Nurseries and families with toddlers need a low play table. Children of one to four sit at it on a low seat, or kneel, to draw, eat and play. They also lean on its edges, push it about and climb on it. One adult often clears it away, so it must be easy to pick up and carry with two hands without gripping the work surface.

It is sold by post as a flat kit. A parent puts it together with one screwdriver. It stands in dry rooms, is wiped daily and gets chewed, so its finish must meet EN 71-3.

The maker is a small woodworking shop with one CNC router. The tooling budget covers simple jigs and no more.

| Target | Value |
|---|---|
| Yearly volume | 300 tables |
| Clear work surface | at least 500 × 400 mm |
| Height of work surface | 290 to 370 mm |
| Leg room above the floor, from both long sides | at least 220 mm |
| Mass | at most 6 kg |
| Kit laid flat, before packing | within 700 × 550 × 70 mm |
| Child's weight on the middle | 500 N with at most 3 mm of sag; no damage at 750 N |
| Child's weight on the middle of a long edge | 500 N without tipping |
| Child leaning on a corner | 200 N without tipping or damage |
| Push along the table, child sitting on it | 100 N with at most 5 mm of sway |
| Lift at either end | 150 N |
| Gap under any foot on a flat floor | at most 1 mm |
| Edges that children touch | rounded to at least 1.5 mm |
| Works cost | at most €60 |

**Design reasoning**

**What the children do to it**

Three loads matter most. A child sitting in the middle bends the top. A child climbing on at an edge tries to tip the table. A push along its length tries to fold the supports over, and that one is hard on a kit held only by screws.

I set the work surface at 330 mm, in the middle of the permitted band. The top is 470 mm wide, with 578 mm clear along its length. Its corners are cut to a 35 mm radius in plan, because a bump against one of only 2 mm would hurt. That leaves the 500 × 400 mm surface whole, as (470 − 400) / 2 = 35 and (578 − 500) / 2 = 39.

**Two flat ends instead of four legs**

Four separate legs would need a bought plate or bracket each, plus something to carry the table by. That is more money and more loose parts. Instead I stand the top between two flat end frames. Each is one piece with two legs, and rises above the top to a hand opening. Everything lies flat in the parcel, and the frames are identical, so the same program and holding boards serve both.

The legs must splay. The frame is only 248 mm wide where it carries the top. With upright legs at that width, the edge of the top would overhang the feet by 111 mm, and the 50 N table would tip at 50 × 124 / 111 = 56 N. I spread the feet until their flat soles reach 217.7 mm from the centre line. The overhang is then 17.3 mm, and tipping takes 50 × 217.7 / 17.3 = 630 N.

**One sheet for everything**

A solid wood top this wide would swell and shrink by millimetres over the year. A solid frame would have short grain either in the bar over the hand opening or in the legs, whichever way it was cut. Birch plywood avoids both, and its edges hold a screw.

I use 18 mm throughout. Taking 9,000 MPa for its stiffness, the top alone sags 500 × 578³ / (48 × 9,000 × 228,000) = 1.0 mm under the child. A 12 mm top would sag 3.3 mm on its own, and would leave only 4 mm of wood on each side of a 4 mm screw. One thickness also means one stock item, which helps the cost.

**Keeping it from folding**

A 100 N push puts about 50 N at the feet of each frame. If two screws in the top's edge had to hold this alone, they would have about 7 mm of leverage inside the sheet. Each would pull 50 × 314 / 7 / 2 = 1,100 N, or 33 MPa under its 8 mm head. Birch crushes at about 10 MPa across the grain.

So I add a stretcher on edge under the middle of the top, with a third screw in each frame 25 mm below the top's underside. The lower screw now works against the top's upper edge, about 41 mm away. Its pull falls to 50 × 328 / 41 = 400 N at most. That is still 12 MPa under the head, but the groove walls and the child's weight take a share. I estimate 200 to 230 N with a child on the table, to be tested. That share isn't worked out yet, and without it the wood under the head would crush. Before release a sum must show it, or the lower screw needs a wider head. When the push reverses, the two upper screws pull while the foot of the stretcher's end bears.

This works only if the stretcher cannot slide under the top. Two tabs on its upper edge therefore enter blind pockets in the top. The tabs are 70 mm long and the pockets 70.2 mm, so their ends bear almost at once. I estimate up to 600 N on a tab. With sharp edges its flat end would be 9 × 18 mm and see 3.7 MPa, but the small reliefs beside it lie open to children's hands. Their rims are rounded to 1.5 mm, and the rounding runs on round the tab and along the pocket's end. That leaves 5.5 × 15 mm to bear, which gives 600 / 82.5 = 7.3 MPa, still below the 10 MPa that crushes birch.

The stretcher is 57 mm deep near its ends, where a push bends it most, and arches up to 31 mm at mid-span. Its lowest edge is 255 mm above the floor. A deep panel would be stiffer but would take the leg room.

**Grooves that carry, screws that clamp**

Screws through a plain butt joint would carry the child's weight in shear. I rout a T-shaped recess in each frame's inner face instead. The top's edge rests on the lower wall of the level groove, and the upper wall stops it from lifting. The upright groove holds the stretcher's tongue and ends blind beneath it.

The recess is 9.5 mm deep and leaves 8.5 mm behind. Sheets vary by some tenths, so the grooves follow each measured batch while the 8.5 mm stays. A 4 × 50 screw, sunk 0.5 mm, then always goes 42 mm into its 43 mm pilot. Rounding the countersink's rim takes 1.5 × (1 − cos 45°) = 0.44 mm off its mouth, so a head sunk only 0.2 mm would stand clear of the wood at its edge.

The upright groove ends 261 mm above the floor, but the frame's lower edge beside it is at 267 mm. A round lobe drops to 242 mm there and leaves 19 mm of wood below the groove on the centre line.

The stretcher's shoulders stop 0.4 mm short of the frames, so that the tongues seat first. The grooves are 0.4 mm wider than the sheet, partly to leave room for varnish.

**Carrying**

Each opening is an oval of 103 × 38 mm, enough for four adult fingers. The bar above it is 19 mm deep. At 150 N, taken as a simple beam, it sees 150 × 103 / 4 / 1,083 = 3.6 MPa. Birch plywood stands at least 30 MPa in bending.

**Making 300 a year**

All three kinds of wooden piece come off the router. Only simple holding boards and a drill jig for the edge pilots are needed.

- **Top:** pockets and outline are cut from the underside, then it is turned over for the upper edge.
- **End frames:** holes, grooves, opening and outline are cut from the inner face. The ledge and the feet share this set-up, which keeps the top level. The frame is turned over for countersinks and edges.
- **Stretcher:** one outline is cut from a strip, and the lower edge is rounded from both faces.

A round cutter leaves round inside corners, so I relieve every corner that takes a square edge. Edges are rounded to 2 mm, which also helps them hold the clear varnish, about 80 µm thick. A small ball-nosed cutter rounds the countersink rims, the tabs, the pocket ends and the reliefs beside them to 1.5 mm in the same set-ups. The ends of tabs and pockets are masked from the varnish and only sealed. The six zinc-plated countersunk screws are bought, all one size.

**Putting it together**

1. Lay the top face down on a padded box, because the handles reach 76 mm past its face.
2. Press the stretcher's tabs into the pockets.
3. Push a frame onto each end.
4. Drive three screws through each frame.
5. Stand the table up, tighten the screws and check that it does not rock.

**Check against the brief**

- **Work surface:** met, 578 × 470 mm less the rounded corners, at 330 mm.
- **Leg room:** met, 255 mm at the lowest part of the stretcher.
- **Mass:** met, 5.1 kg.
- **Flat kit:** met, 597 × 472 × 54 mm with the stretcher beside the stacked frames.
- **Weight on the middle:** met by calculation. Sag is about 1 mm. 750 N gives 4 MPa in the top and, in the stretcher that bends with it, about 4 × 15.5 / 9 = 7 MPa, against the plywood's 30 MPa.
- **Weight at the edge:** met for tipping, at 630 N. With all 500 N on one leg, half-way up it sees 500 × 57 / 5,090 = 6 MPa.
- **Leaning on a corner:** met for tipping, at the same 630 N. The load also levers the top over the end of its ledge; crushing there is to be tested.
- **Push along the table:** to be tested. I estimate 2 to 3 mm.
- **Lift:** met by calculation.
- **Gap under a foot:** to be tested. The frames are cut true, but a warped sheet could lift a foot.
- **Edges:** met, at 2 mm on the top, legs, hand openings and the stretcher's lower edge, and at 1.5 mm on the countersink rims and the small reliefs beside the tabs, which sandpaper alone would at most break. The groove mouths and the stretcher's end notches need no rounding. The next piece closes them to 18.4 − 18 = 0.4 mm, or to 0.4 + 0.7 = 1.1 mm where the 5 mm drill bites 0.7 mm into the sides of a corner, and no child's finger gets in there.
- **EN 71-3:** to be tested on the chosen varnish.
- **Cost:** not costed. One sheet thickness, identical frames, one screw size and no brackets or glue all serve it. Sheets, screws, varnishing, handwork and the router's time must be added up for one table, at 300 a year, against the €60 before release.

I accept some weak spots. Dry screwed joints bed in and need tightening now and then. The tabs fit closely, so a tight one may need easing with sandpaper. The shop must try each stretcher in its top and do this before packing, as the parent has only a screwdriver. Turning each piece over costs a second set-up.

design.py (build123d, millimetres) builds the pieces and their assembly, and ends with product, the parts list, where each made piece names the folder of its shop programs. Its other words: order: each copy with the way it comes from, and how far; carries: the load of its use; yearly: how many are made in a year; spec: the ratings, loads, sizes and flows of such a product.

FILE: design.py
"""Children's plywood table: a top and a stretcher, housed in two end frames and screwed."""
from math import sqrt

from build123d import *


SIDES = (-1, 1)

# Table
TABLE_L = 614
TABLE_H = 330
PLY = 18  # set to each batch of sheets as measured; the grooves follow
FIT = 0.4  # play across grooves and pockets and at the shoulders, with room for the varnish
EDGE_R = 2  # eased edges
RIM_R = 1.5  # countersink rims, tabs, pocket ends and the reliefs beside them
WEB = 8.5  # behind the grooves in any batch, so that the screws always go in as far
GROOVE_DEPTH = PLY - WEB
GROOVE_W = PLY + FIT
LEDGE_H = TABLE_H - PLY
RELIEF_D = 5  # drilled out of the inside corners that take a square edge
RELIEF_OFF = RELIEF_D / 2 / sqrt(2)

# Top
TOP_L = TABLE_L - 2 * WEB
TOP_W = 470
TOP_CORNER_R = 35  # in plan, clear of the 500 x 400 work surface

# End frame
FRAME_H = 406
HEAD_W = 203
HEAD_RISE = 25
HEAD_CORNER_R = 45
FOOT_SPAN = 452  # over the outer corners before they are rounded
FOOT_W = 26
LEG_GAP = 152
LEG_H = 267
LOBE_W = 102
LOBE_DROP = 25
CORNER_R = 6
HAND_L = 103
HAND_W = 38
HAND_END_R = 11
HAND_H = 368
GROOVE_L = 280  # runs out at both edges

# Stretcher
RAIL_DEPTH = 57
TONGUE_H = 51
ARCH_SPAN = 405
ARCH_RISE = 26

# Tabs on the stretcher: their ends bear in pockets of the top, so that the two brace the frames as one
TAB_L = 70
TAB_H = GROOVE_DEPTH - 0.5
TAB_PITCH = 328
TAB_CORNER_R = 2  # more than RIM_R, so that the rounding runs on round the tab
TAB_FIT = 0.2  # as cut; the sealer takes up half of it
TAB_RELIEF_R = 3.5  # routed beside the ends of tabs and pockets, so that they meet flat
POCKET_L = TAB_L + TAB_FIT

SCREW_D = 4
SCREW_L = 50
SCREW_HEAD_D = 8
SCREW_POINT = 4.8
SCREW_SUNK = 0.5  # the rounded rim takes 0.44 of it
CROSS_L, CROSS_W, CROSS_DEPTH = 4.4, 1, 2.2
CLEAR_D = 4.5
SINK_D = SCREW_HEAD_D + 2 * SCREW_SUNK  # keeps the heads under the face
SINK_ANGLE = 90
PILOT_D = 3
PILOT_DEPTH = 43  # past the screw's point, so that the plies don't split

# Screw places on a frame: across, and above the floor
SCREW_PITCH = 146
RAIL_SCREW_DROP = 25
TOP_SCREWS = [(side * SCREW_PITCH / 2, LEDGE_H + PLY / 2) for side in SIDES]
SCREWS = [*TOP_SCREWS, (0, LEDGE_H - RAIL_SCREW_DROP)]

# Places that follow from the sizes
TABS = [(side * TAB_PITCH / 2, 0) for side in SIDES]
GROOVE_END_H = LEDGE_H - TONGUE_H
GROOVE_RELIEFS = [(side * (GROOVE_W / 2 - RELIEF_OFF), GROOVE_END_H + RELIEF_OFF) for side in SIDES]
SHOULDER_X = TOP_L / 2 - GROOVE_DEPTH - FIT
NOTCH_RELIEFS = [(side * (SHOULDER_X + RELIEF_OFF), -TONGUE_H - RELIEF_OFF) for side in SIDES]


def pocket_outline():
    """The two pockets in the top's underside, relieved sideways at their corners."""
    with BuildSketch() as pockets, Locations(TABS):
        Rectangle(POCKET_L, GROOVE_W)
        with GridLocations(POCKET_L - 2 * TAB_RELIEF_R, GROOVE_W, 2, 2):
            Circle(TAB_RELIEF_R)
    return pockets.sketch


def make_top():
    """Origin in the middle of the underside, length along x."""
    with BuildPart() as top:
        with BuildSketch():
            RectangleRounded(TOP_L, TOP_W, TOP_CORNER_R)
        extrude(amount=PLY)
        fillet(top.edges().filter_by(Plane.XY), EDGE_R)

        extrude(pocket_outline(), GROOVE_DEPTH, mode=Mode.SUBTRACT)
        # The rounding of the reliefs runs on along the pocket ends between them
        reliefs = top.edges().filter_by(GeomType.CIRCLE).filter_by_position(Axis.Y, -GROOVE_W, GROOVE_W)
        fillet(reliefs.group_by(Axis.Z)[0], RIM_R)

        # Pilot holes in the short edges
        for side in SIDES:
            with Locations(Plane((side * TOP_L / 2, 0, PLY / 2), x_dir=(0, 1, 0), z_dir=(side, 0, 0))):
                with GridLocations(SCREW_PITCH, 0, 2, 1):
                    Hole(PILOT_D / 2, PILOT_DEPTH)
    return top.part


def frame_outline():
    """Arched head, two tapered legs and the lobe between them."""
    head_corner = (HEAD_W / 2, FRAME_H - HEAD_RISE)
    lobe_root = (LOBE_W / 2, LEG_H)
    with BuildSketch() as outline:
        with BuildLine():
            leg = Polyline(head_corner, (FOOT_SPAN / 2, 0), (FOOT_SPAN / 2 - FOOT_W, 0), (LEG_GAP / 2, LEG_H), lobe_root)
            mirror(leg, Plane.YZ)
            ThreePointArc(head_corner, (0, FRAME_H), (-HEAD_W / 2, FRAME_H - HEAD_RISE))
            ThreePointArc(lobe_root, (0, LEG_H - LOBE_DROP), (-LOBE_W / 2, LEG_H))
        make_face()
        fillet(outline.vertices().filter_by_position(Axis.Y, 0, LEG_H + 1), CORNER_R)
        fillet(outline.vertices().group_by(Axis.Y)[-1], HEAD_CORNER_R)
    return outline.sketch


def hand_opening():
    """An oval of four tangent arcs."""
    end_x = HAND_L / 2 - HAND_END_R
    side_r = (end_x**2 + (HAND_W / 2) ** 2 - HAND_END_R**2) / (HAND_W - 2 * HAND_END_R)
    tip_x = sqrt(side_r**2 - (side_r - HAND_W / 2) ** 2)
    with BuildSketch() as oval:
        with BuildLine():
            for side in SIDES:
                ThreePointArc((-tip_x, HAND_H), (0, HAND_H + side * HAND_W / 2), (tip_x, HAND_H))
        make_face()
        fillet(oval.vertices(), HAND_END_R)
    return oval.sketch


def groove_outline():
    """A level groove for the top, and an upright one for the stretcher's tongue."""
    with BuildSketch() as tee, Locations((0, LEDGE_H)):
        Rectangle(GROOVE_L, GROOVE_W, align=(Align.CENTER, Align.MIN))
        Rectangle(GROOVE_W, TONGUE_H, align=(Align.CENTER, Align.MAX))
    return tee.sketch


def make_end_frame():
    """Origin on the floor between the feet, y up; outer face at z = 0, grooves in the inner face."""
    with BuildPart() as frame:
        with BuildSketch():
            add(frame_outline())
            add(hand_opening(), mode=Mode.SUBTRACT)
        extrude(amount=PLY)
        fillet(frame.edges().filter_by(Plane.XY), EDGE_R)

        with BuildSketch(Plane.XY.offset(PLY)):
            add(groove_outline())
            with Locations(GROOVE_RELIEFS):
                Circle(RELIEF_D / 2)
        extrude(amount=-GROOVE_DEPTH, mode=Mode.SUBTRACT)

        with Locations(Plane.XY.reverse()), Locations([(x, -y) for x, y in SCREWS]):
            CounterSinkHole(CLEAR_D / 2, SINK_D / 2, counter_sink_angle=SINK_ANGLE)
        fillet(frame.faces().filter_by(GeomType.CONE).edges().group_by(Axis.Z)[0], RIM_R)
    return frame.part


def stretcher_outline():
    """A rail with an arch below, two tabs above and a tongue at each end."""
    with BuildSketch() as outline:
        Rectangle(TOP_L, TONGUE_H, align=(Align.CENTER, Align.MAX))
        Rectangle(2 * SHOULDER_X, RAIL_DEPTH, align=(Align.CENTER, Align.MAX))
        with Locations(TABS):
            Rectangle(TAB_L, TAB_H, align=(Align.CENTER, Align.MIN))
            with GridLocations(TAB_L + 2 * TAB_RELIEF_R, 0, 2, 1):
                Circle(TAB_RELIEF_R, mode=Mode.SUBTRACT)
        fillet(outline.vertices().group_by(Axis.Y)[-1], TAB_CORNER_R)
        with BuildLine():
            arch = ThreePointArc((-ARCH_SPAN / 2, -RAIL_DEPTH), (0, ARCH_RISE - RAIL_DEPTH), (ARCH_SPAN / 2, -RAIL_DEPTH))
            Line(arch @ 1, arch @ 0)
        make_face(mode=Mode.SUBTRACT)
    return outline.sketch


def make_stretcher():
    """Origin in the middle of the edge that carries the top, y up, faces at z = 0 and z = PLY."""
    with BuildPart() as stretcher:
        with BuildSketch():
            add(stretcher_outline())
        extrude(amount=PLY)
        underside = stretcher.faces().filter_by(lambda face: face.normal_at().Y < -0.5 and abs(face.center().X) < SHOULDER_X)
        fillet(underside.edges().filter_by(Plane.XY), EDGE_R)

        # Round each tab, from relief to relief
        tab_arcs = stretcher.edges().filter_by(GeomType.CIRCLE).filter_by_position(Axis.Y, -TAB_RELIEF_R - 1, TAB_H)
        fillet(tab_arcs, RIM_R)

        with Locations(NOTCH_RELIEFS):
            Hole(RELIEF_D / 2)

        # Pilot holes in the tongues
        for side in SIDES:
            with Locations(Plane((side * TOP_L / 2, -RAIL_SCREW_DROP, PLY / 2), z_dir=(side, 0, 0))):
                Hole(PILOT_D / 2, PILOT_DEPTH)
    return stretcher.part


def make_screw():
    """Origin in the middle of the head's face, shank toward -z."""
    with BuildPart() as screw:
        with BuildSketch(Plane.XZ):
            Polygon((0, 0), (0, -SCREW_L), (SCREW_D / 2, SCREW_POINT - SCREW_L),
                    (SCREW_D / 2, (SCREW_D - SCREW_HEAD_D) / 2), (SCREW_HEAD_D / 2, 0), align=None)
        revolve(axis=Axis.Z)

        with BuildSketch(Plane.XZ), Locations((0, -CROSS_DEPTH / 2)):
            Trapezoid(CROSS_L, CROSS_DEPTH, 60, rotation=180)
        wing = extrude(amount=CROSS_W / 2, both=True, mode=Mode.SUBTRACT)
        add(wing, rotation=(0, 0, 90), mode=Mode.SUBTRACT)
    return screw.part


if __name__ == "__main__":
    top, frame, stretcher, screw = make_top(), make_end_frame(), make_stretcher(), make_screw()
    left = Location((-TABLE_L / 2, 0, 0), (90, 90, 0))
    right = Location((TABLE_L / 2, 0, 0), (90, -90, 0))
    seats = [Location((x, y, SCREW_SUNK), (180, 0, 0)) for x, y in SCREWS]
    assembly = Compound(children=[
        Location((0, 0, LEDGE_H)) * top,  # Top-1
        Location((0, PLY / 2, LEDGE_H), (90, 0, 0)) * stretcher,  # Stretcher-1
        left * frame,  # End frame-1
        right * frame,  # End frame-2
        *[end * seat * screw for end in (left, right) for seat in seats],  # Screw
    ])

product = {
    "name": "Children's plywood table",
    "yearly": 300,
    "pieces": {  # Baltic birch, sanded, sealed and given a clear varnish
        "Top": {"folder": "top", "material": "plywood", "finish": "birch"},
        "End frame": {"folder": "end_frame", "material": "plywood", "finish": "birch"},
        "Stretcher": {"folder": "stretcher", "material": "plywood", "finish": "birch"},
        "Screw": {"bought": f"WOOD {SCREW_D}x{SCREW_L}", "finish": "zinc steel"},
    },
    "order": [  # built upside down on a padded box and then stood up; ways are given as it stands
        {"put": ["Top-1"]},
        {"put": ["Stretcher-1"], "from": [0, 0, -1], "travel": 2 * TAB_H},
        {"put": ["End frame-1"], "from": [-1, 0, 0], "travel": PLY},
        {"put": ["End frame-2"], "from": [1, 0, 0], "travel": PLY},
        {"put": ["Screw-1", "Screw-2", "Screw-3"], "from": [-1, 0, 0], "travel": SCREW_L + PLY},
        {"put": ["Screw-4", "Screw-5", "Screw-6"], "from": [1, 0, 0], "travel": SCREW_L + PLY},
    ],
    "carries": [{"on": ["Top-1"], "newtons": 500}],
    "spec": {
        "size": [TABLE_L, TOP_W, FRAME_H],
        "grams": 5100,
        "loads": [
            # A child leans on a corner, or sits on the top and rocks lengthwise with 100 N; an adult pulls on a handle
            {"on": "Top-1", "newtons": 200, "way": [0, 0, -1], "at": [TOP_L / 2 - PLY, PLY - TOP_W / 2, TABLE_H]},
            {"on": "Top-1", "newtons": 510, "way": [1, 0, -5], "at": [0, 0, TABLE_H]},
            {"on": "End frame-2", "newtons": 150, "way": [0, 0, 1], "at": [(TABLE_L - PLY) / 2, 0, HAND_H + HAND_W / 2]},
        ],
    },
}
